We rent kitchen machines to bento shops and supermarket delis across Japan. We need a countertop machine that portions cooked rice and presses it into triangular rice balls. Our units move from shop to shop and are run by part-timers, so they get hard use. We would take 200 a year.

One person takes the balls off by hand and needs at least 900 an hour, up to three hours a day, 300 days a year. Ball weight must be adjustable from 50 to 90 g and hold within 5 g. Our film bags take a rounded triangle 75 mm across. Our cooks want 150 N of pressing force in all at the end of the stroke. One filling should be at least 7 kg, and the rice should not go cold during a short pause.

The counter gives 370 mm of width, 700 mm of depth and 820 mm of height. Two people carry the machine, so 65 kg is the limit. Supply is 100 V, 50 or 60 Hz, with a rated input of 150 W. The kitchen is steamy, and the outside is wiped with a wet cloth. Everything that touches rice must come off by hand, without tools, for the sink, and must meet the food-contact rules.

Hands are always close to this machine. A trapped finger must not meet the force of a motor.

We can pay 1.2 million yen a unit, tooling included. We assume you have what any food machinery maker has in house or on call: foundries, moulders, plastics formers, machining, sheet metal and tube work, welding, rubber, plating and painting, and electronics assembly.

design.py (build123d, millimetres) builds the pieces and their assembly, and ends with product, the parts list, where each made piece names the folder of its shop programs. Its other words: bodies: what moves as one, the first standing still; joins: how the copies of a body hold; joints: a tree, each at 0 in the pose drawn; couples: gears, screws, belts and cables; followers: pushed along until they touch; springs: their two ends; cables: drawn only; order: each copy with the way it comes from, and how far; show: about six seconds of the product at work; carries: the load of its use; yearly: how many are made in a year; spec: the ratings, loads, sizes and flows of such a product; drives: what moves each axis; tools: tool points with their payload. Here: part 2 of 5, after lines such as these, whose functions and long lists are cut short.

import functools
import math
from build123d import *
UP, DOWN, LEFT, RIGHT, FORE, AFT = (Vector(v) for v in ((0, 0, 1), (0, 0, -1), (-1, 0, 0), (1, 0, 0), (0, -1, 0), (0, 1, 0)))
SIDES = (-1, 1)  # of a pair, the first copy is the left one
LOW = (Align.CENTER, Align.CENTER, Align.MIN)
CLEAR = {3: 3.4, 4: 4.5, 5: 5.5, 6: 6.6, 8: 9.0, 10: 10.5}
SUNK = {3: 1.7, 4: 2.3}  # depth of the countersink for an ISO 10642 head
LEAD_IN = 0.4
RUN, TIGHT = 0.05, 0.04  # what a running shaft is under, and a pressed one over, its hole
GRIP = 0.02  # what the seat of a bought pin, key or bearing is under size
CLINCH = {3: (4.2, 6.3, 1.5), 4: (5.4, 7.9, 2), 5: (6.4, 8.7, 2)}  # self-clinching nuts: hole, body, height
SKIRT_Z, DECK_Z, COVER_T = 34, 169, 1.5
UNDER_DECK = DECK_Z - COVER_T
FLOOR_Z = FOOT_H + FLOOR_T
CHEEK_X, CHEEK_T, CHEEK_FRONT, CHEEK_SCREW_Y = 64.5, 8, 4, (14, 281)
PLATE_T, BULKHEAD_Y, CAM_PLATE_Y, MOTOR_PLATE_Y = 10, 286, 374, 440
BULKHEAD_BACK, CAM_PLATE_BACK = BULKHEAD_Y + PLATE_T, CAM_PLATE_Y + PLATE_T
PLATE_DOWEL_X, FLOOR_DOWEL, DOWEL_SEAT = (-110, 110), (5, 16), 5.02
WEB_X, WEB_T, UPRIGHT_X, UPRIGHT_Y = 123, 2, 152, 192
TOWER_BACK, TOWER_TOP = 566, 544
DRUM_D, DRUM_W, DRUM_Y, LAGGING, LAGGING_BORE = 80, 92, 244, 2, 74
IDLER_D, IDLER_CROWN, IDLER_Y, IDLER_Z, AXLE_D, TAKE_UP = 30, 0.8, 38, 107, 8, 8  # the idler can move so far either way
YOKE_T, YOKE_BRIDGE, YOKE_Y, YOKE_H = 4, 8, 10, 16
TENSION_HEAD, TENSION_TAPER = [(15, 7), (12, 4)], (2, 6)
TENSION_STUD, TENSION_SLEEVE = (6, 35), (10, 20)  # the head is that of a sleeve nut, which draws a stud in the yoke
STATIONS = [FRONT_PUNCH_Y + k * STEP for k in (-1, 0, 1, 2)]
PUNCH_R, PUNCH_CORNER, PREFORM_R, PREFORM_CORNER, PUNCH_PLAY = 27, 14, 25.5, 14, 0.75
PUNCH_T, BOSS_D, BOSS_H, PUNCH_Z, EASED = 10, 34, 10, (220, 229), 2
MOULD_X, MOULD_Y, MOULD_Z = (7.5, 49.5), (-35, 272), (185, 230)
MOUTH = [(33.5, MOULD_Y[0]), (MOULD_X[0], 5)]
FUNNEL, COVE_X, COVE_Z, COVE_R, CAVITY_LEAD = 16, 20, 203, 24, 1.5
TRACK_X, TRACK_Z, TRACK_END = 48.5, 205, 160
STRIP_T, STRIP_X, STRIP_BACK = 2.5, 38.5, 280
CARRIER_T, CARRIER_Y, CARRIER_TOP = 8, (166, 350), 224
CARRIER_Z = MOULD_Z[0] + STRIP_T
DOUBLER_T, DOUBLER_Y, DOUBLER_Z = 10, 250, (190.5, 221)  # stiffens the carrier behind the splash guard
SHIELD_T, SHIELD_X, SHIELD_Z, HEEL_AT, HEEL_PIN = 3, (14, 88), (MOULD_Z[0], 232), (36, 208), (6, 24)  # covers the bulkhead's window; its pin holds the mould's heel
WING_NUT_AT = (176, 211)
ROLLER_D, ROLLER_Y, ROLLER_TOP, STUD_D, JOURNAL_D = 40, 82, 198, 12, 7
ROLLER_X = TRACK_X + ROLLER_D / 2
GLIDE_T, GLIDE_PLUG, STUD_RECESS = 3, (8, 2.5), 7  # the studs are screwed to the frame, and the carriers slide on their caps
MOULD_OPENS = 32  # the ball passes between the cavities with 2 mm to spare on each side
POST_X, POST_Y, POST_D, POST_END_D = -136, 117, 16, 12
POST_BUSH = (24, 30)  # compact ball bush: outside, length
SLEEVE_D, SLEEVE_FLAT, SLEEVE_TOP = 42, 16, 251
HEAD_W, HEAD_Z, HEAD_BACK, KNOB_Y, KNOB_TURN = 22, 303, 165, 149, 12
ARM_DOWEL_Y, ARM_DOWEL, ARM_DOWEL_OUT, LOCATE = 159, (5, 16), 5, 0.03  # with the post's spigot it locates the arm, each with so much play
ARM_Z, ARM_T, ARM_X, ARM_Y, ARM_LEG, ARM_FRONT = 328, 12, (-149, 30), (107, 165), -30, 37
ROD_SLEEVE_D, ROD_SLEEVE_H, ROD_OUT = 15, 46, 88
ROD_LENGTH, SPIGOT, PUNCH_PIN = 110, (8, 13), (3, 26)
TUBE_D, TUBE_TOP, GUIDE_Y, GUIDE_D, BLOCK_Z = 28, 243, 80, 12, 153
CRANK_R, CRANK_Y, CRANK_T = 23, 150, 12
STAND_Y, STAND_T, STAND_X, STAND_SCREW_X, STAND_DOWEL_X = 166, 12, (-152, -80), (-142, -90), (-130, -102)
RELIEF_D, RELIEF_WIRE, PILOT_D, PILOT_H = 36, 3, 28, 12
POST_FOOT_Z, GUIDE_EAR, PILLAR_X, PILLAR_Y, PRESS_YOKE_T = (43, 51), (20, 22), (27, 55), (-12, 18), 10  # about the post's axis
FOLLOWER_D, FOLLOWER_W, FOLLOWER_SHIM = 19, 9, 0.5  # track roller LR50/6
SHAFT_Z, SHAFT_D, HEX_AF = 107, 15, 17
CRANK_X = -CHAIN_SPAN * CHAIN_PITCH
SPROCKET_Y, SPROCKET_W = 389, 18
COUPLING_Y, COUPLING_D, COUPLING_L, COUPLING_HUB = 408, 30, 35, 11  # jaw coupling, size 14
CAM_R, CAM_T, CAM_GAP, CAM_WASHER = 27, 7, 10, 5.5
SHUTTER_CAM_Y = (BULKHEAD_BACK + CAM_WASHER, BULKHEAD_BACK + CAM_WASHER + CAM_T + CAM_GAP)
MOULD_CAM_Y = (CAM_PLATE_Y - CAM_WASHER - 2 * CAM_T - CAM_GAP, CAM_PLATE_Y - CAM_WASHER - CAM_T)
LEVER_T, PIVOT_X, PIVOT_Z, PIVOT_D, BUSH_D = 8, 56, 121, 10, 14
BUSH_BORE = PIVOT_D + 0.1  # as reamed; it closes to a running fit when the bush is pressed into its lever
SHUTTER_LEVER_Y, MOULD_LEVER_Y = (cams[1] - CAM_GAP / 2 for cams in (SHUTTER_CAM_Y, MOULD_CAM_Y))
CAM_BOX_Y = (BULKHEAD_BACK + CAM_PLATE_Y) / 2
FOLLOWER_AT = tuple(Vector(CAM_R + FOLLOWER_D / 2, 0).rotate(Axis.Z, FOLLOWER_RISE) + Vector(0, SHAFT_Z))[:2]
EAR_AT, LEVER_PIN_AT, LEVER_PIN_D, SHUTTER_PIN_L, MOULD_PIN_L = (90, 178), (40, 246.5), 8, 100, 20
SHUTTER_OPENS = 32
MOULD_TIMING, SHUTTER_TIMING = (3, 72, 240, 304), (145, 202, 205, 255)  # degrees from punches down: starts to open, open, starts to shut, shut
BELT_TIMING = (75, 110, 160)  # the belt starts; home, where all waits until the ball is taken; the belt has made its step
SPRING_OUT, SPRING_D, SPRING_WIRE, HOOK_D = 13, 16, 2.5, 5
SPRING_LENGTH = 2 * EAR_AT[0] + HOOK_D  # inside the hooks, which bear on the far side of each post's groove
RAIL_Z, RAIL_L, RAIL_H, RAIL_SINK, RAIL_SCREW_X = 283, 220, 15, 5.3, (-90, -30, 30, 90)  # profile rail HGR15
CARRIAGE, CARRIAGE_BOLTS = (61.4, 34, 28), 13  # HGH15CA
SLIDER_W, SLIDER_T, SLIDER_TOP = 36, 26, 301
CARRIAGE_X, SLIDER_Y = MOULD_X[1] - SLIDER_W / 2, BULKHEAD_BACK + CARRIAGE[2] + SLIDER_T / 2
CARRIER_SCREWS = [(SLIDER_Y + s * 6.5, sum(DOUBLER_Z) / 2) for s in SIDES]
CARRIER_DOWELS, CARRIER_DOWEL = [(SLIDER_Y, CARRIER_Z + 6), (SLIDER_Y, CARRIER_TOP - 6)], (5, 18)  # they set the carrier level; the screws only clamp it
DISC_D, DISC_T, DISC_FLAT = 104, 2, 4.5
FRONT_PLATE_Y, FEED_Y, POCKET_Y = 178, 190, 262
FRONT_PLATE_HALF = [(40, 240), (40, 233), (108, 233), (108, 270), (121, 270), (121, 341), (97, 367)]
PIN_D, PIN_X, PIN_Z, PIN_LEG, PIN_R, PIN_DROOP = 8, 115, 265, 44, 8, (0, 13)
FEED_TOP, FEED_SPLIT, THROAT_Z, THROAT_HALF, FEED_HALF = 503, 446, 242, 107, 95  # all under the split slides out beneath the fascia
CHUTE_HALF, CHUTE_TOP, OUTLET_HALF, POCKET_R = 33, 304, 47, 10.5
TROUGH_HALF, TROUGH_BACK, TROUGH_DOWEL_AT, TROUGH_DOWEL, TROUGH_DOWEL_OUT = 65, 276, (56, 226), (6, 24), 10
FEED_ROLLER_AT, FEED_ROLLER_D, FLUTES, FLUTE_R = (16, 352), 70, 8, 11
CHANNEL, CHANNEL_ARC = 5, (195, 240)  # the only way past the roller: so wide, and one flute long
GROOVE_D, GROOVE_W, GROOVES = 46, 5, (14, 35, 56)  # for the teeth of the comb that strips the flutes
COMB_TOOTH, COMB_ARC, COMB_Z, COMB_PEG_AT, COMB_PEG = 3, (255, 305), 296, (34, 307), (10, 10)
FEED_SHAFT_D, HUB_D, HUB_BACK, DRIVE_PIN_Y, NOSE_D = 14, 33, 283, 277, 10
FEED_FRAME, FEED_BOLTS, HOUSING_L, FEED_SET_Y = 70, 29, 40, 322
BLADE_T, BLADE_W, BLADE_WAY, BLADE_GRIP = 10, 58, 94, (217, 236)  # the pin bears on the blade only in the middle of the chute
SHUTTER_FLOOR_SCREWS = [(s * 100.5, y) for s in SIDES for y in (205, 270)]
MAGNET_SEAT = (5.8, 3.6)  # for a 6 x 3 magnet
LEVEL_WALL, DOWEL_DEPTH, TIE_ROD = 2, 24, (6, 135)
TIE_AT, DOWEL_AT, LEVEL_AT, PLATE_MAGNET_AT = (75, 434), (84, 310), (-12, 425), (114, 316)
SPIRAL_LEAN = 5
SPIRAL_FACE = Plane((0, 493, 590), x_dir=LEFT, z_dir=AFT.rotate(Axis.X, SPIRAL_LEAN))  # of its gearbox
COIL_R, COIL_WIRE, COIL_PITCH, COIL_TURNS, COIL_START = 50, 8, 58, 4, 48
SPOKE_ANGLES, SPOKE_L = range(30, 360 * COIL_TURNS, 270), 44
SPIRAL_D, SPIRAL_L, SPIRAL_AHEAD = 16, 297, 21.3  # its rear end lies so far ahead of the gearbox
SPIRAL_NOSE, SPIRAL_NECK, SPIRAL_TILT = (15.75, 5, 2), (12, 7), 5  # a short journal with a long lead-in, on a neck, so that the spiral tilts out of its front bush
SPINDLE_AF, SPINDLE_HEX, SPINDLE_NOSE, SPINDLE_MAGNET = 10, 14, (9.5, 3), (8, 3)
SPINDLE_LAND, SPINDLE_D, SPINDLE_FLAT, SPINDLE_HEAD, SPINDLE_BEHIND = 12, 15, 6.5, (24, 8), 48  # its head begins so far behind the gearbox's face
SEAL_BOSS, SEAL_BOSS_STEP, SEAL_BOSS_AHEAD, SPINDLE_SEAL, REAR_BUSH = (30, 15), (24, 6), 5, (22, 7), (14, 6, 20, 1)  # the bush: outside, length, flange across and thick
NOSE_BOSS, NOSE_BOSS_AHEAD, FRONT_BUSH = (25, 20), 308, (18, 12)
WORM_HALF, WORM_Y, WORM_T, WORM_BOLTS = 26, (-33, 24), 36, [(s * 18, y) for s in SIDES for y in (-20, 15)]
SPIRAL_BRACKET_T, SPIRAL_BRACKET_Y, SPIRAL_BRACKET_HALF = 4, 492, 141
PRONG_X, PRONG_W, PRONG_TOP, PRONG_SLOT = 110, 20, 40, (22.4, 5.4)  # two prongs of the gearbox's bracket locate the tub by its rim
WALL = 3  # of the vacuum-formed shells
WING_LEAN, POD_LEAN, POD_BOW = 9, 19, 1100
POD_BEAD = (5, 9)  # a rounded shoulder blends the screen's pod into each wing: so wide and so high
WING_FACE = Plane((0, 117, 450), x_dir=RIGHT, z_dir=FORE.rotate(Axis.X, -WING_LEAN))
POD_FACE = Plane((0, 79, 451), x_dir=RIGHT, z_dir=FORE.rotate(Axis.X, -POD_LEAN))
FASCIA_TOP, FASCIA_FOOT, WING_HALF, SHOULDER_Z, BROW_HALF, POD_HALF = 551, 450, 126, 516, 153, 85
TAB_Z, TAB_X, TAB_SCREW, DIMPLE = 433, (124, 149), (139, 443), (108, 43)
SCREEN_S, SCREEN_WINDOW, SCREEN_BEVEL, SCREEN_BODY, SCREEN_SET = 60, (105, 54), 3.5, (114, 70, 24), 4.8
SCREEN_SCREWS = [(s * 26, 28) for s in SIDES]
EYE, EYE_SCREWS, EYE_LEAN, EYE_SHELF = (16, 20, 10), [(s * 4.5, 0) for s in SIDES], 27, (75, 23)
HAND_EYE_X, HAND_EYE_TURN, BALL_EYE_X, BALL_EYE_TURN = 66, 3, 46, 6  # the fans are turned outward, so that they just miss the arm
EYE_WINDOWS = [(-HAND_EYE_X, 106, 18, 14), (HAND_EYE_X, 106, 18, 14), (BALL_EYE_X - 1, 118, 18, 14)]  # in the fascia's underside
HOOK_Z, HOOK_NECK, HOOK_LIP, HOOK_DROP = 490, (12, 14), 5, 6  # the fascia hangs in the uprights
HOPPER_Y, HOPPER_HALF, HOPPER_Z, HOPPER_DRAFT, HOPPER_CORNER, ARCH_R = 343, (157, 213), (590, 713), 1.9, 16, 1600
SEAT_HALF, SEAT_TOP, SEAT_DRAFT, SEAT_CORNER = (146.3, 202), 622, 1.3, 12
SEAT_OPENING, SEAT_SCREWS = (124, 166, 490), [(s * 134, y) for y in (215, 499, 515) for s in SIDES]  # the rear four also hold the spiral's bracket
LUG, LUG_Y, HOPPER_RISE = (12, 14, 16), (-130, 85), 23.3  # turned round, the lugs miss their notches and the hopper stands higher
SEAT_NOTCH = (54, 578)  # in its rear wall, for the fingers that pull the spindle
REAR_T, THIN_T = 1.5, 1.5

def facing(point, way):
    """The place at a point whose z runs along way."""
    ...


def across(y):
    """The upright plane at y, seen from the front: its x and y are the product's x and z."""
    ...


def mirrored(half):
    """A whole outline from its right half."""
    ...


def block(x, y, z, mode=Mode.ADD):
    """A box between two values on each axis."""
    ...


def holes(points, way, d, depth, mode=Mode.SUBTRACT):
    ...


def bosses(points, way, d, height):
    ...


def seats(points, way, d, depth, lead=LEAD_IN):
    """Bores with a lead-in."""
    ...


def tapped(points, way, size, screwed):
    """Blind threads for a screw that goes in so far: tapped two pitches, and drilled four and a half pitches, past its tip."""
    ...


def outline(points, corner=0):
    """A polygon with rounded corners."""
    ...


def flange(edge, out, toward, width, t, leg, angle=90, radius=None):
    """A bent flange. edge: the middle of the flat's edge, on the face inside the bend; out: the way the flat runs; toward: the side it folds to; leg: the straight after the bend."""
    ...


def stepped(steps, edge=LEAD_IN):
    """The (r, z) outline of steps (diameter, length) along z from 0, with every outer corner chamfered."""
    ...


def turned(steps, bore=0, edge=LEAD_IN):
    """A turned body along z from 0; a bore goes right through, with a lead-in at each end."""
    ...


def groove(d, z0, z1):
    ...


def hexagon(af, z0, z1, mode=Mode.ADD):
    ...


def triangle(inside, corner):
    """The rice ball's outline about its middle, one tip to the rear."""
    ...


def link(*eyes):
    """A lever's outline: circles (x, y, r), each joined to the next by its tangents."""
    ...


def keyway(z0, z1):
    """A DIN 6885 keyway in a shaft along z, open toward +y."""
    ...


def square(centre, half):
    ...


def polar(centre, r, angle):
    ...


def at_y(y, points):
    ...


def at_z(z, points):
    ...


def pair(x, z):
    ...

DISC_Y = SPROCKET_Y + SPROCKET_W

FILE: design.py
def make_idler_roller():
    """Crowned, so that the belt keeps to the middle."""
    r, end, bore = IDLER_D / 2, (IDLER_D - IDLER_CROWN) / 2, AXLE_D / 2 + 0.1
    half = [(bore, LEAD_IN), (bore + LEAD_IN, 0), (end - 1, 0), (end, 1), (r, DRUM_W / 3)]
    with BuildPart() as part:
        revolve(Plane.XZ * outline([*half, *((x, DRUM_W - z) for x, z in reversed(half))]), Axis.Z)
    return part.part


CLIP_X, CLIP_GROOVE, AXLE_END = CHEEK_X + CHEEK_T + 0.2, (6, 0.8), 3  # DIN 6799


def make_idler_axle():
    d, width = CLIP_GROOVE
    with BuildPart() as part:
        turned([(AXLE_D, 2 * (CLIP_X + width + AXLE_END))])
        for z in (AXLE_END, AXLE_END + width + 2 * CLIP_X):
            groove(d, z, z + width)
    return part.part


def make_tension_yoke():
    half = DRUM_W / 2 + 0.5
    with BuildPart() as part:
        with BuildSketch():
            Rectangle(2 * (half + YOKE_T), IDLER_Y - YOKE_Y + 10, align=(Align.CENTER, Align.MIN))
            with Locations((0, YOKE_BRIDGE)):
                RectangleRounded(2 * half, 2 * IDLER_Y, 4.2, align=(Align.CENTER, Align.MIN), mode=Mode.SUBTRACT)
        extrude(amount=YOKE_H / 2, both=True)
        holes([(-DRUM_W, IDLER_Y - YOKE_Y, 0)], RIGHT, AXLE_D + 0.2, 2 * DRUM_W)
        holes([(0, 0, 0)], AFT, TENSION_STUD[0], YOKE_BRIDGE)
    return part.part


TENSION_OUT = sum(length for _, length in TENSION_HEAD)
TENSION_L, TENSION_DEPTH = TENSION_OUT + TENSION_SLEEVE[1], 22


def make_tension_screw():
    with BuildPart() as part:
        (d, _), (narrower, length) = TENSION_HEAD[0], TENSION_TAPER
        steps = stepped([*TENSION_HEAD, TENSION_SLEEVE], 0.3)
        revolve(Plane.XZ * outline([(0, 0), (d / 2 - narrower, 0), (d / 2, length), *steps[2:], (0, TENSION_L)]), Axis.Z)
        tapped([(0, 0, TENSION_L)], DOWN, TENSION_STUD[0], TENSION_DEPTH)
    return part.part


# ---------------------------------------------------------------- cam drive

def swing(pin, travel):
    """The angle, in radians, by which a lever turns to move its pin so far outward."""
    x, z = pin[0] - PIVOT_X, pin[1] - PIVOT_Z
    return math.asin((x + travel) / math.hypot(x, z)) - math.atan2(x, z)


MOULD_SWING, SHUTTER_SWING = swing(LEVER_PIN_AT, MOULD_OPENS), swing(LEVER_PIN_AT, SHUTTER_OPENS)


def cam_point(angle, timing, full):
    """The point of a cam's track that bears on the right lever's roller when the shaft has turned so far. Rise and return are harmonic."""
    def centre(turn):
        rise, fall = ((min(max(turn, a), b) - a) / (b - a) for a, b in (timing[:2], timing[2:]))
        lever = math.degrees(full) * (math.cos(math.pi * fall) - math.cos(math.pi * rise)) / 2
        roller = Vector(FOLLOWER_AT[0] - PIVOT_X, FOLLOWER_AT[1] - PIVOT_Z).rotate(Axis.Z, -lever) + Vector(PIVOT_X, PIVOT_Z - SHAFT_Z)
        return roller.rotate(Axis.Z, turn)
    ahead = (centre(angle + 0.01) - centre(angle - 0.01)).normalized()
    return centre(angle) + ahead.rotate(Axis.Z, 90) * FOLLOWER_D / 2, ahead


def cam(timing, full):
    point = lambda angle: cam_point(angle, timing, full)
    with BuildPart() as part:
        with BuildSketch():
            with BuildLine():
                for a, b in (timing[:2], timing[2:]):
                    Spline(*(point(a + (b - a) * k / 12)[0] for k in range(13)), tangents=(point(a)[1], point(b)[1]))
                for a, b in (timing[1:3], (timing[3], timing[0] + 360)):
                    ThreePointArc(*(point(t if t <= 360 else t - 360)[0] for t in (a, (a + b) / 2, b)))
            make_face()
            RegularPolygon((HEX_AF + 0.1) / 2, 6, major_radius=False, mode=Mode.SUBTRACT)
        extrude(amount=CAM_T)
    return part.part


def make_mould_cam():
    return cam(MOULD_TIMING, MOULD_SWING)


def make_shutter_cam():
    return cam(SHUTTER_TIMING, SHUTTER_SWING)


CAMSHAFT_Y = BULKHEAD_BACK - 7
HEXAGON = (SHUTTER_CAM_Y[0] - CAMSHAFT_Y, MOULD_CAM_Y[1] + CAM_T - CAMSHAFT_Y)
CAM_KEY, CRANK_KEY = (SPROCKET_Y, SPROCKET_Y + 16), (SPROCKET_Y, SPROCKET_Y + 28)


def make_camshaft():
    """From its front end. The flat at the rear clocks the home disc."""
    shoulder = DISC_Y - CAMSHAFT_Y
    length = shoulder + DISC_T - 0.2
    with BuildPart() as part:
        turned([(SHAFT_D + 0.01, length)])
        with BuildSketch(Plane.XY.offset(HEXAGON[0])):
            RegularPolygon(HEX_AF / 2, 6, major_radius=False)
        extrude(amount=HEXAGON[1] - HEXAGON[0])
        keyway(*(y - CAMSHAFT_Y for y in CAM_KEY))
        block((-SHAFT_D, SHAFT_D), (DISC_FLAT, SHAFT_D), (shoulder, length), Mode.SUBTRACT)
        tapped([(0, 0, length)], DOWN, 5, 8.5)
    return part.part


def spacer(length):
    with BuildPart() as part:
        turned([(25, length)], 19.8)
    return part.part


def make_cam_spacer():
    return spacer(CAM_GAP)


def make_middle_spacer():
    return spacer(MOULD_CAM_Y[0] - SHUTTER_CAM_Y[1] - CAM_T)


def make_cam_washer():
    with BuildPart() as part:
        turned([(19, CAM_WASHER)], SHAFT_D + 0.1, 0.2)
    return part.part


def make_home_disc():
    with BuildPart() as part:
        with BuildSketch():
            Circle(DISC_D / 2)
            Circle(SHAFT_D / 2 + 0.1, mode=Mode.SUBTRACT)
            with Locations((0, DISC_FLAT + 0.1)):
                Rectangle(SHAFT_D, SHAFT_D / 2, align=(Align.CENTER, Align.MIN))
            for angle, width in ((BELT_TIMING[1], 9), (SHUTTER_TIMING[3], 4)):  # home; the roller may feed
                with PolarLocations(DISC_D / 2, 1, angle - 90):
                    Rectangle(20, width, mode=Mode.SUBTRACT)
        extrude(amount=DISC_T)
    return part.part


def lever(*waist):
    """The right lever, about its pivot and its middle plane. The left one is the same piece turned over."""
    own = lambda p: (p[0] - PIVOT_X, p[1] - PIVOT_Z)
    with BuildPart() as part:
        for eyes in ([(*own(FOLLOWER_AT), 9)], [(*own(EAR_AT), 7)], [(*own(p), 9) for p in (*waist, LEVER_PIN_AT)]):
            extrude(link((0, 0, 13), *eyes), amount=LEVER_T / 2, both=True)
        for place, d in (((0, 0), BUSH_D), (own(FOLLOWER_AT), 6), (own(LEVER_PIN_AT), LEVER_PIN_D - GRIP), (own(EAR_AT), 7)):
            holes([(*place, -LEVER_T / 2)], UP, d, LEVER_T)
    return part.part


def make_mould_lever():
    return lever()


def make_shutter_lever():
    """Cranked round the mould's carrier."""
    return lever((20, 186), (12, 229))


def make_lever_bush():
    shoulder = SHUTTER_LEVER_Y - LEVER_T / 2 - BULKHEAD_BACK - 0.1
    with BuildPart() as part:
        turned([(18, shoulder), (BUSH_D + TIGHT, CAM_BOX_Y - BULKHEAD_BACK - shoulder - 0.2)], BUSH_BORE, 0.3)
    return part.part


HOOK_GROOVE = (SPRING_OUT + LEVER_T / 2 - 1.5, SPRING_OUT + LEVER_T / 2 + 1.5)


def make_spring_post():
    with BuildPart() as part:
        turned([(7.03, LEVER_T), (9, HOOK_GROOVE[1] + 2 - LEVER_T)], edge=0.3)
        groove(HOOK_D, *HOOK_GROOVE)
    return part.part


def coil_spring(outer, wire, length):
    with BuildPart() as part:
        Cylinder(outer / 2, length, align=LOW)
        Cylinder(outer / 2 - wire, length, align=LOW, mode=Mode.SUBTRACT)
    return part.part


def make_lever_spring():
    return coil_spring(SPRING_D, SPRING_WIRE, SPRING_LENGTH)


CRANK_SHAFT = [(SHAFT_D + 0.01, STAND_Y + STAND_T - CRANK_Y), (18, CAM_PLATE_Y - STAND_Y - STAND_T), (SHAFT_D + 0.01, COUPLING_Y + COUPLING_HUB - CAM_PLATE_Y)]


def make_crank_shaft():
    """From the crank's end."""
    with BuildPart() as part:
        turned(CRANK_SHAFT)
        keyway(*(y - CRANK_Y for y in CRANK_KEY))
        holes([(-SHAFT_D, 0, CRANK_T / 2)], RIGHT, 5 - GRIP, 2 * SHAFT_D)
    return part.part


def make_crank():
    with BuildPart() as part:
        extrude(link((0, 0, 15), (0, -CRANK_R, 9)), amount=CRANK_T)
        seats([(0, 0, CRANK_T)], DOWN, SHAFT_D + 0.05, CRANK_T)
        holes([(0, -CRANK_R, 0)], UP, 6, CRANK_T)
        holes([(-15, 0, CRANK_T / 2)], RIGHT, 5 - GRIP, 30)
    return part.part


# ---------------------------------------------------------------- press

PRESS_YOKE_Z, TUBE_Z = SHAFT_Z - CRANK_R + FOLLOWER_D / 2, BLOCK_Z - PILOT_H
RELIEF_Z = (POST_FOOT_Z[1], BLOCK_Z)
POST_PINS = (PRESS_YOKE_Z - 14, (HEAD_Z + ARM_Z) / 2)
POST = [(POST_END_D - LOCATE, PRESS_YOKE_Z - POST_FOOT_Z[0]), (POST_D - RUN, ARM_Z - 0.5 - PRESS_YOKE_Z), (6 - LOCATE, ARM_T - 2.5)]
BLOCK_SCREWS = [(POST_X, GUIDE_Y), *((x, STAND_Y + STAND_T / 2) for x in STAND_SCREW_X)]
YOKE_SCREWS = [(sum(PILLAR_X) / 2 + s * 7, sum(PILLAR_Y) / 2) for s in SIDES]


def make_press_yoke():
    """About the post's axis. The crank's roller runs along its underside."""
    (x0, x1), y0, front, back, left = PILLAR_X, PILLAR_Y[0], RELIEF_D / 2 + 2, CRANK_Y - 1 - POST_Y, CRANK_X - CRANK_R - 9 - POST_X
    with BuildPart() as part:
        with BuildSketch() as plan:
            Polygon((x0, y0), (x1, y0), (x1, back), (left, back), (left, front), (x0, front), align=None)
            fillet(plan.vertices().filter_by(lambda v: v.X > left + 1 and v.Y < back - 1), 6.5)
        extrude(amount=PRESS_YOKE_T)
        holes(at_z(0, YOKE_SCREWS), UP, CLEAR[6], PRESS_YOKE_T)
    return part.part


def make_post_foot():
    """About the post's axis: a sole for the spring, its pilot, an ear on the guide rod, and the pillar that carries the yoke."""
    height, guide, r = PRESS_YOKE_Z - POST_FOOT_Z[0], GUIDE_Y - POST_Y, RELIEF_D / 2 + 1
    (x0, x1), (y0, y1), (ear, ear_h) = PILLAR_X, PILLAR_Y, GUIDE_EAR
    with BuildPart() as part:
        extrude(outline([(-r, y1), (-r, guide - ear / 2 - 2), (r, guide - ear / 2 - 2), (r, y0), (x1, y0), (x1, y1)], 6.5), amount=POST_FOOT_Z[1] - POST_FOOT_Z[0])
        extrude(outline([(x0, y0), (x1, y0), (x1, y1), (x0, y1)], 6.5), amount=height)
        bosses([(0, 0, 0)], UP, PILOT_D, height)
        bosses([(0, guide, 0)], UP, ear, ear_h)
        seats([(0, 0, height)], DOWN, POST_END_D, height)
        seats([(0, guide, 0)], UP, GUIDE_D + 2, ear_h)
        holes([(-PILOT_D / 2, 0, POST_PINS[0] - POST_FOOT_Z[0])], RIGHT, 4 - GRIP, PILOT_D)
        tapped(at_z(height, YOKE_SCREWS), DOWN, 6, 15)
    return part.part


def make_relief_spring():
    return coil_spring(RELIEF_D, RELIEF_WIRE, RELIEF_Z[1] - RELIEF_Z[0])


def make_post():
    with BuildPart() as part:
        turned(POST)
        holes([(-POST_D, 0, z - POST_FOOT_Z[0]) for z in POST_PINS], RIGHT, 4 - GRIP, 2 * POST_D)
    return part.part


def make_guide_rod():
    with BuildPart() as part:
        turned([(GUIDE_D - RUN, BLOCK_Z - FLOOR_Z)])
        tapped([(0, 0, 0)], UP, 5, 10)
        tapped([(0, 0, BLOCK_Z - FLOOR_Z)], DOWN, 5, 11.5)
    return part.part


def make_guide_block():
    height, back, r = UNDER_DECK - BLOCK_Z, STAND_Y + STAND_T + 2, RELIEF_D / 2 + 1
    with BuildPart() as part:
        extrude(outline([(POST_X - r, GUIDE_Y - 12), (POST_X + r, GUIDE_Y - 12), (POST_X + r, POST_Y + 14), (STAND_X[1], STAND_Y - 6), (STAND_X[1], back), (POST_X - r, back)], 7), amount=height)
        seats([(POST_X, POST_Y, height)], DOWN, TUBE_D - TIGHT, height)  # the tube goes through, and its lower end is the spring's pilot
        holes(at_z(0, BLOCK_SCREWS), UP, CLEAR[5], height)
        holes(at_z(height, BLOCK_SCREWS), DOWN, 10, 6)
    return part.part


def make_guide_tube():
    with BuildPart() as part:
        turned([(TUBE_D, TUBE_TOP - TUBE_Z)])
        holes([(0, 0, 0)], UP, POST_D + 1, TUBE_TOP - TUBE_Z)
        for z, way in ((0, UP), (TUBE_TOP - TUBE_Z, DOWN)):
            seats([(0, 0, z)], way, *POST_BUSH)  # honed once the tube is in its block
    return part.part


def make_post_sleeve():
    height = SLEEVE_TOP - DECK_Z
    with BuildPart() as part:
        turned([(SLEEVE_D, height)], POST_D + 0.5, 1)
        seats([(0, 0, 0)], UP, TUBE_D - 4 * TIGHT, TUBE_TOP + 4 - DECK_Z)  # takes the tube and the wiper
        block((-SLEEVE_D, -SLEEVE_FLAT), (-SLEEVE_D, SLEEVE_D), (0, height), Mode.SUBTRACT)
    return part.part


def make_post_head():
    half, height = HEAD_W / 2, ARM_Z - HEAD_Z
    with BuildPart() as part:
        block((-half, half), (-10, HEAD_BACK - POST_Y), (0, height))
        chamfer(part.edges().filter_by(Axis.Z), 5)
        seats([(0, 0, 0)], UP, POST_D, height)
        holes([(0, KNOB_Y - POST_Y, 0)], UP, 8, height)
        holes([(0, ARM_DOWEL_Y - POST_Y, 0)], UP, ARM_DOWEL[0] - GRIP, height)
        holes([(-half, 0, POST_PINS[1] - HEAD_Z)], RIGHT, 4 - GRIP, HEAD_W)
    return part.part


def make_press_arm():
    (x0, x1), (y0, y1) = ARM_X, ARM_Y
    with BuildPart() as part:
        with BuildSketch() as plan:
            Polygon((x0, y0), (ARM_LEG, y0), (ARM_LEG, ARM_FRONT), (x1, ARM_FRONT), (x1, y1), (x0, y1), align=None)
            inside = lambda v: abs(v.X - ARM_LEG) < 1 and abs(v.Y - y0) < 1
            fillet(plan.vertices().filter_by(lambda v: not inside(v)), 10)
            fillet(plan.vertices().filter_by(inside), 36)
        extrude(amount=ARM_T)
        seats([(POST_X, POST_Y, ARM_T)], DOWN, 6, ARM_T, 0.8)
        with BuildSketch(), Locations((POST_X, ARM_DOWEL_Y)):
            SlotCenterToCenter(1, ARM_DOWEL[0] + LOCATE, rotation=90)
        extrude(amount=ARM_DOWEL_OUT + 1, mode=Mode.SUBTRACT)
        holes([(POST_X, KNOB_Y, 0)], UP, CLEAR[8], ARM_T)
        holes([(0, y, 0) for y in STATIONS[1:3]], UP, CLEAR[10], ARM_T)
    return part.part


def punch(inside, corner):
    with BuildPart() as part:
        extrude(triangle(inside, corner), amount=PUNCH_T)
        fillet(part.edges().group_by(Axis.Z)[-1], EASED)
        bosses([(0, 0, PUNCH_T)], UP, BOSS_D, BOSS_H)
        fillet(part.edges().group_by(Axis.Z)[-1], EASED)
        holes([(0, 0, PUNCH_T + BOSS_H)], DOWN, SPIGOT[0], SPIGOT[1] + 1)
        holes([(0, BOSS_D / 2, PUNCH_T + BOSS_H / 2)], FORE, PUNCH_PIN[0], PUNCH_PIN[1] + 1)  # from behind
    return part.part


def make_finish_punch():
    return punch(PUNCH_R, PUNCH_CORNER)


def make_preform_punch():
    return punch(PREFORM_R, PREFORM_CORNER)


def make_rod_sleeve():
    """From the tip of its spigot. A cross pin holds the punch against the shoulder, and clocks it."""
    d, length = SPIGOT
    with BuildPart() as part:
        turned([(d - LOCATE, length), (ROD_SLEEVE_D, ROD_SLEEVE_H)], edge=0.8)
        holes([(0, d, length - BOSS_H / 2)], FORE, PUNCH_PIN[0] - GRIP, 2 * d)
        tapped([(0, 0, length + ROD_SLEEVE_H)], DOWN, 10, ROD_LENGTH - ROD_OUT)
    return part.part


# ---------------------------------------------------------------- moulds

def make_slider():
    """The right one, about its middle plane. It has a pin slot in both faces, so that it serves on the left too."""
    half = SLIDER_T / 2
    with BuildPart() as part:
        block((MOULD_X[1] - SLIDER_W, MOULD_X[1]), (-half, half), (CARRIER_Z, SLIDER_TOP))
        holes(at_y(-half, square((CARRIAGE_X, RAIL_Z), CARRIAGE_BOLTS)), AFT, CLEAR[4], SLIDER_T)
        for s in SIDES:
            with BuildSketch(Plane((LEVER_PIN_AT[0], s * half, LEVER_PIN_AT[1] + 0.5), x_dir=UP, z_dir=AFT * s)):
                SlotCenterToCenter(3, LEVER_PIN_D + RUN)
            extrude(amount=-10, mode=Mode.SUBTRACT)
        tapped([(MOULD_X[1], y - SLIDER_Y, z) for y, z in CARRIER_SCREWS], LEFT, 6, 12)
        holes([(MOULD_X[1], y - SLIDER_Y, z) for y, z in CARRIER_DOWELS], LEFT, CARRIER_DOWEL[0] - GRIP, CARRIER_DOWEL[1] - CARRIER_T + 2)
    return part.part


WELD_BEVEL = 2


def make_carrier_arm():
    """x and y are the product's y and z."""
    with BuildPart() as part:
        with BuildSketch() as side:
            Polygon((CARRIER_Y[0], CARRIER_Z), (CARRIER_Y[1], CARRIER_Z), (CARRIER_Y[1], CARRIER_TOP), (CARRIER_Y[0], CARRIER_TOP), align=None)
            fillet(side.vertices().group_by(Axis.Y)[-1], 4)
            with Locations((WING_NUT_AT[0] - 10, WING_NUT_AT[1])):  # the mould's stud slides in from the front
                SlotCenterToCenter(20, CLEAR[5], mode=Mode.SUBTRACT)
        extrude(amount=CARRIER_T)
        chamfer(part.edges().filter_by(Axis.X).group_by(Axis.Y)[0], WELD_BEVEL)  # TIG welded from both sides, and dressed flush
        holes(at_z(0, CARRIER_SCREWS), UP, CLEAR[6], CARRIER_T)
        holes(at_z(0, CARRIER_DOWELS), UP, DOWEL_SEAT, CARRIER_T)
    return part.part


def make_carrier_doubler():
    """x and y are the product's y and z."""
    with BuildPart() as part:
        extrude(outline([(DOUBLER_Y, DOUBLER_Z[0]), (CARRIER_Y[1], DOUBLER_Z[0]), (CARRIER_Y[1], DOUBLER_Z[1]), (DOUBLER_Y, DOUBLER_Z[1])], 4), amount=DOUBLER_T)
        holes(at_z(0, CARRIER_SCREWS), UP, CLEAR[6], DOUBLER_T)
    return part.part

def make_carrier_shield():
    """The right one, about its middle plane; x and y are the product's x and z."""
    (x0, x1), (z0, z1), seam = SHIELD_X, SHIELD_Z, MOULD_X[1] + CARRIER_T
    with BuildPart() as part:
        extrude(outline([(x0, z0), (x1, z0), (x1, z1), (x0, z1)], 4), amount=SHIELD_T / 2, both=True)
        for x, z in (((MOULD_X[1], seam), (z0, CARRIER_TOP)), ((seam, seam + DOUBLER_T), DOUBLER_Z)):
            block((x[0] - 0.15, x[1] + 0.15), (z[0] - 0.15, z[1] + 0.15), (-SHIELD_T, SHIELD_T), Mode.SUBTRACT)
        holes([(*HEEL_AT, -SHIELD_T / 2)], UP, HEEL_PIN[0], SHIELD_T)
    return part.part


def make_carrier_strip():
    """The right one, about its middle plane. Its ear, under the roller, slides on the stud, which so carries the front of the mould."""
    outer, ear = MOULD_X[1] + CARRIER_T + 2, STUD_D / 2
    with BuildPart() as part:
        with BuildSketch():
            Polygon((STRIP_X, MOULD_Y[0]), (TRACK_X, MOULD_Y[0]), (TRACK_X, CARRIER_Y[0] - 12), (outer - 1, CARRIER_Y[0]), (outer - 1, STRIP_BACK), (STRIP_X, STRIP_BACK), align=None)
            with Locations(((TRACK_X - 2 + ROLLER_X) / 2, ROLLER_Y)):
                Rectangle(ROLLER_X - TRACK_X + 2, 2 * ear)
            with Locations((ROLLER_X, ROLLER_Y)):
                Circle(ear)
                Circle(JOURNAL_D / 2 + 0.05, mode=Mode.SUBTRACT)
        extrude(amount=STRIP_T / 2, both=True)
    return part.part


STUD_H, ROLLER_PIN_L = MOULD_Z[0] - GLIDE_T - DECK_Z, ROLLER_TOP + 0.2 - MOULD_Z[0]


def make_roller_stud():
    """It stands on the deck; its screw goes through into the cheek."""
    with BuildPart() as part:
        turned([(STUD_D, STUD_H)], edge=0.3)
        holes([(0, 0, 0)], UP, CLEAR[4], STUD_H)
        seats([(0, 0, STUD_H)], DOWN, GLIDE_PLUG[0], STUD_RECESS)
    return part.part


def make_glide():
    """From its plug, which is pressed into the stud over the screw's head."""
    with BuildPart() as part:
        turned([(GLIDE_PLUG[0] + 2 * TIGHT, GLIDE_PLUG[1]), (STUD_D, GLIDE_T - RUN)], edge=0.5)
    return part.part


def make_roller_pin():
    """It is welded into the carrier's ear from below, and dressed flush."""
    with BuildPart() as part:
        Cylinder(JOURNAL_D / 2, ROLLER_PIN_L, align=LOW)
        for end, size in ((0, WELD_BEVEL), (-1, 0.3)):
            chamfer(part.edges().group_by(Axis.Z)[end], size)
        tapped([(0, 0, ROLLER_PIN_L)], DOWN, 4, 7.2)
    return part.part


def make_side_roller():
    """It guides the mould half as that is slid in, backs its front, and goes aside with it to let the ball pass."""
    with BuildPart() as part:
        turned([(ROLLER_D - 0.06, ROLLER_TOP - CARRIER_Z - 0.1)], JOURNAL_D + 0.1, 0.8)
    return part.part


def cavity(y, z):
    return Pos(0, y, z) * triangle(PUNCH_R + PUNCH_PLAY, PUNCH_CORNER + PUNCH_PLAY)


def mould_half(s):
    (x0, x1), (y0, y1), (z0, z1) = MOULD_X, MOULD_Y, MOULD_Z
    with BuildPart() as part:
        with BuildSketch(across(y1)):
            with BuildLine():
                Polyline([(s * x, z) for x, z in ((COVE_X, z0), (STRIP_X - 0.3, z0), (STRIP_X - 0.3, CARRIER_Z), (x1, CARRIER_Z), (x1, z1), (x0 + FUNNEL, z1), (x0, z1 - FUNNEL), (x0, COVE_Z))])
                RadiusArc((s * x0, COVE_Z), (s * COVE_X, z0), s * COVE_R)
            make_face()
        extrude(amount=y1 - y0, dir=FORE)
        fillet(part.edges().filter_by(Axis.Y).group_by(Axis.Z)[-1].sort_by(lambda e: abs(e.center().X))[-1], EASED)
        for y in STATIONS[1:]:
            extrude(cavity(y, z0), amount=z1 - z0, mode=Mode.SUBTRACT)
        for y in STATIONS[1:3]:  # lead-ins for the punches
            extrude(cavity(y, z1 - CAVITY_LEAD), amount=CAVITY_LEAD, taper=-45, mode=Mode.SUBTRACT)
        extrude(Pos(0, 0, z0) * outline(mirrored(MOUTH)), amount=z1 - z0, mode=Mode.SUBTRACT)
        with BuildSketch(Plane.XY.offset(z0)):  # the side roller's track
            with Locations((s * (TRACK_X + 10), (TRACK_END + y0 - 20) / 2)):
                RectangleRounded(20, TRACK_END - y0 + 20, 7)
        extrude(amount=TRACK_Z - z0, mode=Mode.SUBTRACT)
        tapped([(s * x1, *WING_NUT_AT)], LEFT * s, 5, 14)
        seats([(s * HEEL_AT[0], y1, HEEL_AT[1])], FORE, HEEL_PIN[0] + 0.1, 13, 1)
    return part.part


def make_left_mould():
    return mould_half(-1)


def make_right_mould():
    return mould_half(1)


# ---------------------------------------------------------------- feed section

FEED_DEPTH, POCKET_DEPTH = BULKHEAD_Y - FEED_Y, POCKET_Y - FEED_Y
FEED_SHAFT_Y = FEED_Y - 7
FEED_SHAFT = [(NOSE_D, 7.5), (FEED_SHAFT_D - RUN, HUB_BACK - FEED_Y), (20.01, BULKHEAD_BACK + 12 - HUB_BACK - 0.5), (26, HOUSING_L - 12 - 3)]


def make_feed_housing():
    """z = 0 lies on the bulkhead."""
    with BuildPart() as part:
        with BuildSketch():
            RectangleRounded(FEED_FRAME, FEED_FRAME, 6)
        extrude(amount=HOUSING_L)
        holes([(0, 0, 0)], UP, 34, HOUSING_L)
        seats([(0, 0, 0)], UP, 42 - GRIP, 12)  # bearing 6004
        holes(at_z(0, square((0, 0), FEED_BOLTS)), UP, CLEAR[5], HOUSING_L)
        holes([(0, 0, FEED_SET_Y - BULKHEAD_BACK)], AFT, 7, FEED_FRAME)  # for the set screw's key
    return part.part


def make_feed_shaft():
    length = sum(step[1] for step in FEED_SHAFT)
    with BuildPart() as part:
        turned(FEED_SHAFT)
        seats([(0, 0, length)], DOWN, 12, 21)
        holes([(-20, 0, DRIVE_PIN_Y - FEED_SHAFT_Y)], RIGHT, 5 - GRIP, 40)
        holes([(0, 0, FEED_SET_Y - FEED_SHAFT_Y)], AFT, 5, 20)
    return part.part


def make_feed_roller():
    """It slides onto the feed shaft from the front; the shaft's cross pin drives it by the slot."""
    length, wide = HUB_BACK - FEED_Y - 1, POCKET_DEPTH - 2
    with BuildPart() as part:
        turned([(FEED_ROLLER_D, wide), (HUB_D, length - wide)], FEED_SHAFT_D, 0.6)
        for z in GROOVES:
            groove(GROOVE_D, z - GROOVE_W / 2, z + GROOVE_W / 2)
        block((-HUB_D, HUB_D), (-2.6, 2.6), (DRIVE_PIN_Y - FEED_Y - 4.5, length), Mode.SUBTRACT)
        with BuildSketch():
            with PolarLocations(FEED_ROLLER_D / 2, FLUTES):
                Circle(FLUTE_R)
        extrude(amount=wide, mode=Mode.SUBTRACT)
    return part.part


COMB_L, COMB_TOP = POCKET_DEPTH - 1, FEED_ROLLER_AT[1] - FEED_ROLLER_D / 2 - 1
COMB_EDGES = [0, *(COMB_L - 0.5 - z + s * COMB_TOOTH / 2 for z in reversed(GROOVES) for s in SIDES), COMB_L]  # of the gaps between its teeth


def make_comb():
    """x and y are the product's x and z; z = 0 is its rear face. It lies on a ledge of the throat, and comes out with the roller."""
    r, right = GROOVE_D / 2 + 0.5, OUTLET_HALF - 0.2
    tip, heel = (polar(FEED_ROLLER_AT, r, a) for a in COMB_ARC)
    with BuildPart() as part:
        with BuildSketch() as section:
            with BuildLine():
                Polyline(tip, (FEED_ROLLER_AT[0] + 2, COMB_TOP - 4), (CHUTE_HALF, COMB_Z), (right, COMB_Z), (right, COMB_TOP), heel)
                RadiusArc(heel, tip, r)
            make_face()
            fillet(section.vertices().group_by(Axis.X)[-1].sort_by(Axis.Y)[0], POCKET_R)
        extrude(amount=COMB_L, dir=UP)
        for gap in zip(COMB_EDGES[::2], COMB_EDGES[1::2]):
            block((0, OUTLET_HALF), (COMB_TOP, FEED_ROLLER_AT[1]), gap, Mode.SUBTRACT)
        bosses([(*COMB_PEG_AT, 0)], DOWN, *COMB_PEG)
    return part.part


SPOKES = [Rot(0, 0, a) * facing((COIL_R - COIL_WIRE / 2 - 0.2, 0, COIL_START + COIL_PITCH * a / 360), LEFT) for a in SPOKE_ANGLES]
SOCKET_DEPTH = SPINDLE_HEX + SPINDLE_NOSE[1]


def make_spiral_hub():
    """From its front end. The spindle's hexagon plugs into the rear end, where a magnet keeps it."""
    (nose, length, lead), (neck, waist), r = SPIRAL_NOSE, SPIRAL_NECK, SPIRAL_D / 2
    half = [(nose / 2 - lead, 0), (nose / 2, lead), (nose / 2, length), (neck / 2, length), (neck / 2, length + waist), (r, length + waist), (r, SPIRAL_L - LEAD_IN), (r - LEAD_IN, SPIRAL_L)]
    with BuildPart() as part:
        revolve(Plane.XZ * outline([(0, 0), *half, (0, SPIRAL_L)]), Axis.Z)
        holes([(0, 0, SPIRAL_L)], DOWN, SPINDLE_AF, SOCKET_DEPTH)
        holes([(0, 0, SPIRAL_L)], DOWN, SPINDLE_MAGNET[0] + 0.1, SOCKET_DEPTH + SPINDLE_MAGNET[1])
        hexagon(SPINDLE_AF + 0.1, SPIRAL_L - SPINDLE_HEX - 0.5, SPIRAL_L, Mode.SUBTRACT)
        with Locations(*SPOKES):
            Cylinder(COIL_WIRE / 2 + 0.05, SPOKE_L, align=LOW, mode=Mode.SUBTRACT)
    return part.part


SPINDLE = [SPINDLE_NOSE, (SPINDLE_LAND - RUN, SPINDLE_HEX + SPIRAL_AHEAD - SEAL_BOSS_AHEAD + 2), (SPINDLE_D - RUN, SEAL_BOSS_AHEAD - 2 + SPINDLE_BEHIND), SPINDLE_HEAD]
SPINDLE_FLAT_END = SOCKET_DEPTH + SPIRAL_AHEAD + WORM_T + 4


def make_spindle():
    """From its nose: a hexagon for the spiral, a land for bush and seal, a flat for the gearbox's hollow shaft, and a head to pull it by."""
    with BuildPart() as part:
        turned(SPINDLE)
        with BuildSketch(Plane.XY.offset(SPINDLE_NOSE[1])):
            Circle(SPINDLE_D / 2)
            RegularPolygon(SPINDLE_AF / 2, 6, major_radius=False, mode=Mode.SUBTRACT)
        extrude(amount=SPINDLE_HEX + 0.1, mode=Mode.SUBTRACT)
        block((-SPINDLE_D, SPINDLE_D), (SPINDLE_FLAT - RUN, SPINDLE_D), (0, SPINDLE_FLAT_END), Mode.SUBTRACT)
    return part.part


def make_seal_boss():
    """From its face in the tub: the seat of the flanged bush, and behind it that of the lip seal. It is welded into the rear wall all round."""
    (d, length), (seal, wide) = SEAL_BOSS, SPINDLE_SEAL
    with BuildPart() as part:
        turned([SEAL_BOSS_STEP, (d, length - SEAL_BOSS_STEP[1])], REAR_BUSH[0] - 2 * TIGHT)
        seats([(0, 0, length)], DOWN, seal, wide + 0.5)
    return part.part


def make_nose_boss():
    """From its shut end. It is welded into the tub's front wall all round."""
    with BuildPart() as part:
        turned([NOSE_BOSS])
        seats([(0, 0, NOSE_BOSS[1])], DOWN, FRONT_BUSH[0] - 2 * TIGHT, FRONT_BUSH[1])
    return part.part


def make_spiral_spoke():
    with BuildPart() as part:
        Cylinder(COIL_WIRE / 2, SPOKE_L, align=LOW)
    return part.part


def make_spiral():
    with BuildPart() as part:
        path = Edge.make_helix(COIL_PITCH, COIL_PITCH * COIL_TURNS, COIL_R)
        with BuildSketch(Plane(path @ 0, z_dir=AFT)):
            Circle(COIL_WIRE / 2)
        sweep(path=path, is_frenet=True)
    return part.part


SEAT_FLOOR, WORM_BACK = TOWER_TOP + WALL, SPIRAL_FACE.offset(WORM_T)


def make_spiral_bracket():
    """A bar across the seat's floor, screwed down to both uprights, with a leg for the gearbox and two prongs for the tub."""
    t, half, top, turn = SPIRAL_BRACKET_T, SPIRAL_BRACKET_HALF, SEAT_FLOOR + SPIRAL_BRACKET_T, 90 + SPIRAL_LEAN
    drop, back = (WORM_BACK.origin.Z - top) / WORM_BACK.y_dir.Z, t * math.tan(math.radians(turn / 2))
    knee = WORM_BACK.from_local_coords((0, -drop, 0)).Y - back
    with BuildPart() as part:
        block((-half, half), (SPIRAL_BRACKET_Y, knee), (SEAT_FLOOR, top))
        flange((0, knee, top), AFT, UP, 2 * WORM_HALF, t, drop - back + WORM_Y[1], turn)
        for s in SIDES:
            flange((s * PRONG_X, knee, top), AFT, UP, PRONG_W, t, drop - back + PRONG_TOP, turn)
        tips = part.edges().filter_by(lambda e: abs(e.length - t) < 0.01 and abs(WORM_BACK.to_local_coords(e.center()).Y - PRONG_TOP) < 0.01)
        chamfer(tips, 4)
        holes(at_z(SEAT_FLOOR, SEAT_SCREWS[2:]), UP, CLEAR[4], t)
        holes([WORM_BACK.from_local_coords((*p, 0)) for p in WORM_BOLTS], WORM_BACK.z_dir, CLEAR[5], t)
        holes([WORM_BACK.origin], WORM_BACK.z_dir, SPINDLE_D + 3, t)
    return part.part


def dowel_slot():
    """For the left dowel: warm plastic grows more than the bulkhead."""
    return Pos(-DOWEL_AT[0], DOWEL_AT[1]) * link((-1, 0, 5.1), (1, 0, 5.1))


def make_throat():
    """x and y are the product's x and z; z = 0 lies on the bulkhead."""
    r = FEED_ROLLER_D / 2
    nip, lip = (polar(FEED_ROLLER_AT, r + CHANNEL, a) for a in CHANNEL_ARC)
    roof, ledge = (-CHUTE_HALF, CHUTE_TOP), (OUTLET_HALF, COMB_Z)
    with BuildPart() as part:
        extrude(outline(mirrored([(THROAT_HALF, THROAT_Z), (THROAT_HALF, 338), (FEED_HALF, 352), (FEED_HALF, FEED_SPLIT)])), amount=FEED_DEPTH)
        fillet(part.edges().filter_by(Axis.Z).group_by(Axis.Y)[-2], 18)
        with BuildSketch(Plane.XY.offset(FEED_DEPTH)) as way:  # the funnel, the channel round the roller, and the chute where the portion gathers
            with BuildLine():
                Polyline(lip, roof, (-CHUTE_HALF, THROAT_Z), (CHUTE_HALF, THROAT_Z), (CHUTE_HALF, COMB_Z), ledge, (OUTLET_HALF, FEED_SPLIT), (-OUTLET_HALF, FEED_SPLIT), nip)
                RadiusArc(nip, lip, -r - CHANNEL)
            make_face()
            fillet(way.vertices().filter_by(lambda v: min(math.dist((v.X, v.Y), p) for p in (roof, ledge)) < 0.1), POCKET_R)
            with Locations(FEED_ROLLER_AT):
                Circle(r + 1)
        extrude(amount=POCKET_DEPTH, dir=DOWN, mode=Mode.SUBTRACT)
        block((-BLADE_WAY, BLADE_WAY), (THROAT_Z, THROAT_Z + BLADE_T + 0.3), (0, FEED_DEPTH), Mode.SUBTRACT)
        holes([(*FEED_ROLLER_AT, 0)], UP, HUB_D + 1, FEED_DEPTH - POCKET_DEPTH)
        holes([(*COMB_PEG_AT, 0)], UP, COMB_PEG[0] + 0.2, FEED_DEPTH - POCKET_DEPTH)
        holes([(*LEVEL_AT, 0)], UP, 13, FEED_DEPTH - POCKET_DEPTH - LEVEL_WALL)
        holes(at_z(0, pair(*TIE_AT)), UP, TIE_ROD[0] + 2, FEED_DEPTH)
        seats([(*DOWEL_AT, 0)], UP, 10.2, DOWEL_DEPTH)
        extrude(dowel_slot(), amount=DOWEL_DEPTH, mode=Mode.SUBTRACT)
        holes([(x, THROAT_Z, BULKHEAD_Y - y) for x, y in SHUTTER_FLOOR_SCREWS], AFT, 2.7, 14)
        seats([(x, FEED_SPLIT, BULKHEAD_Y - y) for x, y in pair(*TROUGH_DOWEL_AT)], FORE, TROUGH_DOWEL[0] + 0.3, TROUGH_DOWEL_OUT + 1)
    return part.part


def make_trough():
    """z = 0 stands on the throat. It lifts out through the seat once the tub is off."""
    half, height = OUTLET_HALF - 1, FEED_TOP - FEED_SPLIT
    with BuildPart() as part:
        extrude(outline([(-TROUGH_HALF, FRONT_PLATE_Y), (TROUGH_HALF, FRONT_PLATE_Y), (TROUGH_HALF, TROUGH_BACK), (-TROUGH_HALF, TROUGH_BACK)], 8), amount=height)
        extrude(outline([(-half, FEED_Y + 1), (half, FEED_Y + 1), (half, POCKET_Y - 1), (-half, POCKET_Y - 1)], POCKET_R), amount=height, mode=Mode.SUBTRACT)
        holes(at_z(0, pair(*TROUGH_DOWEL_AT)), UP, TROUGH_DOWEL[0] - 0.1, TROUGH_DOWEL[1] - TROUGH_DOWEL_OUT)
    return part.part


def make_shutter_floor():
    with BuildPart() as part:
        extrude(outline(mirrored([(CHUTE_HALF + 1, POCKET_Y + 1), (CHUTE_HALF + 1, FEED_Y + 0.2), (THROAT_HALF, FEED_Y + 0.2), (THROAT_HALF, BULKHEAD_Y - 0.2)]), 2), amount=2)
        holes(at_z(0, SHUTTER_FLOOR_SCREWS), UP, 4, 2)
    return part.part


def make_shutter_blade():
    """The right one, about its middle plane."""
    half = BLADE_T / 2
    with BuildPart() as part:
        section = outline([(0.1, -0.5), (half - 0.4, -half), (BLADE_W, -half), (BLADE_W, half), (half - 0.4, half), (0.1, 0.5)])
        extrude(across(BULKHEAD_Y - 0.2) * section, amount=FEED_DEPTH - 0.4)
        with BuildSketch(Plane.XY.offset(-half)):
            with Locations((LEVER_PIN_AT[0], BULKHEAD_Y)):
                for y, play in zip(BLADE_GRIP, (0.2, 2)):
                    SlotCenterToCenter(2 * (BULKHEAD_Y - y), LEVER_PIN_D + play, rotation=90)
        extrude(amount=BLADE_T, mode=Mode.SUBTRACT)
    return part.part


def make_front_plate():
    """z = 0 lies on the feed blocks."""
    t = FEED_Y - FRONT_PLATE_Y
    with BuildPart() as part:
        extrude(outline(mirrored([*FRONT_PLATE_HALF, (FRONT_PLATE_HALF[-1][0], FEED_SPLIT - 0.5)]), 3.2), amount=t)
        seats(at_z(0, [FEED_ROLLER_AT]), UP, NOSE_D + 0.2, 8)
        holes(at_z(0, pair(*TIE_AT)), UP, TIE_ROD[0] + 2, t)
        holes(at_z(0, [PLATE_MAGNET_AT]), UP, *MAGNET_SEAT)
    return part.part


PIN_SHANK = BULKHEAD_BACK - 1 - FRONT_PLATE_Y + PIN_D / 2 + 0.02


def make_latch_pin():
    """From its threaded end up z; the handle points along x. Turned inward, it screws down onto the front plate."""
    with BuildPart() as part:
        with BuildLine() as path:
            FilletPolyline((0, 0, 0), (0, 0, PIN_SHANK), (PIN_LEG, 0, PIN_SHANK), radius=PIN_R)
        with BuildSketch():
            Circle(PIN_D / 2)
        sweep(path=path.line)
    return part.part


# ---------------------------------------------------------------- head and hopper
# Each formed shell is a body less its tool. grow = 0 gives the tool, grow = WALL the outside.

def fascia_step(points, face, proud, grow, bow=None, smile=None):
    """One step of the fascia: a drafted prism on its outline, ended by a leaning face that is flat or bowed."""
    edge, inset = 1.5 + grow, WALL - grow
    with BuildPart() as step:
        with BuildSketch(across(UPRIGHT_Y + 4)) as front:
            with BuildLine():
                Polyline(*points)
                ThreePointArc(points[-1], smile, points[0]) if smile else Line(points[-1], points[0])
            make_face()
            offset(amount=1.5 - inset, kind=Kind.INTERSECTION)
            fillet(front.vertices(), edge + (6 if bow else 3))
        base = front.sketch.faces()[0]
        extrude(base if base.normal_at().Y < 0 else -base, amount=130, taper=1.2)
        if bow:
            with Locations(face.offset(proud - bow)):
                Cylinder(bow - inset, 600, rotation=(90, 0, 0), mode=Mode.INTERSECT)
        else:
            split(bisect_by=face.offset(proud - inset), keep=Keep.BOTTOM)
        fillet(min(step.faces(), key=lambda f: f.normal_at().Y).edges(), edge)
    return step.part


@functools.cache
def fascia_body(grow):
    top, foot = FASCIA_TOP, FASCIA_FOOT
    with BuildPart() as body:
        add(fascia_step(mirrored([(WING_HALF, foot), (WING_HALF, top - 12)]), WING_FACE, 0, grow))
        add(fascia_step(mirrored([(BROW_HALF - 3, SHOULDER_Z), (BROW_HALF - 3, top - 5)]), WING_FACE, -0.3, grow))
        add(fascia_step(mirrored([(POD_HALF + 6, SHOULDER_Z), (BROW_HALF, SHOULDER_Z + 18), (BROW_HALF, top)]), WING_FACE, 2, grow))
        add(fascia_step(mirrored([(POD_HALF + POD_BEAD[0], foot + 0.3), (POD_HALF + POD_BEAD[0], top + 0.2)]), WING_FACE, POD_BEAD[1], grow))
        add(fascia_step(mirrored([(POD_HALF - 0.6, foot + 0.6), (POD_HALF - 0.6, top - 6)]), POD_FACE, -2, grow, POD_BOW))
        add(fascia_step(mirrored([(POD_HALF, foot + 25), (POD_HALF, top + 0.5)]), POD_FACE, 0, grow, POD_BOW, (0, foot + 2)))
    return body.part


def fascia_cuts():
    """What is routed away: over the seat, in plan; over the front plate, in plan; and what is left of the flange, from the front."""
    x, y = SEAT_HALF[0] + 1, HOPPER_Y - SEAT_HALF[1] - 1
    over = outline([(-x, y), (x, y), (x, UPRIGHT_Y + 30), (-x, UPRIGHT_Y + 30)], SEAT_CORNER)
    under = outline([(-102, 138), (102, 138), (102, UPRIGHT_Y + 30), (-102, UPRIGHT_Y + 30)], 10)
    tabs = outline(mirrored([(TAB_X[0], FASCIA_FOOT - 3), (TAB_X[0], TAB_Z), (TAB_X[1], TAB_Z), (TAB_X[1], FASCIA_FOOT), (UPRIGHT_X, FASCIA_FOOT), (UPRIGHT_X, SHOULDER_Z + 18), (TAB_X[0], SHOULDER_Z + 18)]))
    return over, under, tabs


def eye_windows():
    with BuildSketch() as windows:
        for x, y, wide, deep in EYE_WINDOWS:
            with Locations((x, y)):
                RectangleRounded(wide, deep, 4.5)
    return windows.sketch


SCREEN_FACE = Plane(POD_FACE.from_local_coords((0, SCREEN_S, 0)), x_dir=RIGHT, z_dir=POD_FACE.z_dir)
DIMPLES = [WING_FACE.from_local_coords((s * DIMPLE[0], DIMPLE[1], 0)) for s in SIDES]


def make_fascia():
    over, under, tabs = fascia_cuts()
    with BuildPart() as part:
        add(fascia_body(WALL))
        extrude(across(UPRIGHT_Y) * tabs, amount=WALL)
        add(fascia_body(0), mode=Mode.SUBTRACT)
        split(bisect_by=across(UPRIGHT_Y), keep=Keep.TOP)
        extrude(Pos(0, 0, FASCIA_TOP - 10) * over, amount=20, mode=Mode.SUBTRACT)
        extrude(Pos(0, 0, TAB_Z) * (under + eye_windows()), amount=25, mode=Mode.SUBTRACT)
        with BuildSketch(SCREEN_FACE.offset(-8)):
            RectangleRounded(*SCREEN_WINDOW, 2)
        extrude(amount=9, mode=Mode.SUBTRACT)
        with BuildSketch(SCREEN_FACE.offset(-SCREEN_BEVEL)):
            RectangleRounded(*SCREEN_WINDOW, 2)
        extrude(amount=SCREEN_BEVEL + 1, taper=-45, mode=Mode.SUBTRACT)
        holes(at_y(UPRIGHT_Y, pair(*TAB_SCREW)), FORE, CLEAR[5], WALL)
        seats(DIMPLES, -WING_FACE.z_dir, CLEAR[3], WALL + 1, SUNK[3])
    return part.part


def make_fascia_hook():
    """z = 0 is cemented to the back of the fascia; its lip drops behind the upright."""
    (width, height), gap = HOOK_NECK, WEB_T + 0.3
    with BuildPart() as part:
        block((-width / 2, width / 2), (0, height), (0, gap))
        block((-width / 2, width / 2), (-HOOK_DROP, height), (gap, gap + HOOK_LIP))
    return part.part


BRACKET_FACE, BRACKET_FOOT = WING_FACE.offset(-WALL), DIMPLE[1] - 9
SHELF_TURN = EYE_LEAN - WING_LEAN
SHELF_FACE = Plane(BRACKET_FACE.location * Pos(0, BRACKET_FOOT, THIN_T) * Rot(-SHELF_TURN, 0, 0) * Pos(0, -EYE_SHELF[1] + EYE[1] / 2, -THIN_T))  # the eyes' shelf, level with their screws
HAND_EYES = [SHELF_FACE.location * Pos(s * HAND_EYE_X, 0, 0) * Rot(0, 0, s * HAND_EYE_TURN) for s in SIDES]
BALL_EYE = SHELF_FACE.location * Pos(BALL_EYE_X, 0, -THIN_T) * Rot(0, 0, -BALL_EYE_TURN) * Rot(0, 180, 0)
EYE_HOLES = [place * Pos(*p, 0) for place in (*HAND_EYES, BALL_EYE) for p in EYE_SCREWS]


def make_screen_bracket():
    """About the wings' inner face: x across, y up that face. Its upper leg carries the screen, its lower one the eyes."""
    t, turn, own = THIN_T, POD_LEAN - WING_LEAN, BRACKET_FACE
    back = SCREEN_FACE.offset(-SCREEN_SET - SCREEN_BODY[2])
    knee = (back.origin - own.origin).dot(back.z_dir) / own.y_dir.dot(back.z_dir) - 2 * t * math.tan(math.radians(turn / 2))
    with BuildPart() as part:
        extrude(outline(mirrored([(DIMPLE[0] + 8, BRACKET_FOOT), (DIMPLE[0] + 8, DIMPLE[1] + 8), (38, DIMPLE[1] + 8), (38, knee)])), amount=-t)
        flange((0, knee, -t), AFT, DOWN, 76, t, 24, turn)
        flange((0, BRACKET_FOOT, 0), FORE, UP, 2 * EYE_SHELF[0], t, EYE_SHELF[1], SHELF_TURN)
        holes([(s * DIMPLE[0], DIMPLE[1], 0) for s in SIDES], DOWN, CLINCH[3][0], t)
        holes([own.to_local_coords(back.from_local_coords((*p, 1))) for p in SCREEN_SCREWS], DOWN.rotate(Axis.X, -turn), CLEAR[3], 4)
        with Locations(*(own.location.inverse() * place for place in EYE_HOLES)):
            Cylinder(CLEAR[3] / 2, 2 * t + 1, mode=Mode.SUBTRACT)
    return part.part


def seat_body(grow):
    """About the middle of its underside."""
    inset = WALL - grow
    with BuildPart() as body:
        with BuildSketch(Plane.XY.offset(inset)):
            RectangleRounded(2 * (SEAT_HALF[0] - inset), 2 * (SEAT_HALF[1] - inset), SEAT_CORNER - inset)
        extrude(amount=SEAT_TOP - TOWER_TOP - inset, taper=-SEAT_DRAFT)
        fillet(body.edges().group_by(Axis.Z)[0], 2 + grow)
    return body.part


LUGS = [(s, y) for s in SIDES for y in LUG_Y]


def lug_notches(x):
    """The notches for the hopper's lugs, in plan, open outward from x."""
    with BuildSketch() as notches:
        with Locations(*((s * (x + 12), y) for s, y in LUGS)):
            RectangleRounded(24, LUG[1] + 10, 5.5)
    return notches.sketch


def seat_opening():
    half, y0, y1 = SEAT_OPENING
    return Pos(0, -HOPPER_Y) * outline([(-half, y0), (half, y0), (half, y1), (-half, y1)], 12)


def seat_notch():
    """In plan."""
    with BuildSketch() as notch, Locations((0, SEAT_HALF[1] + 2)):
        RectangleRounded(SEAT_NOTCH[0], 26, 5.5)
    return notch.sketch
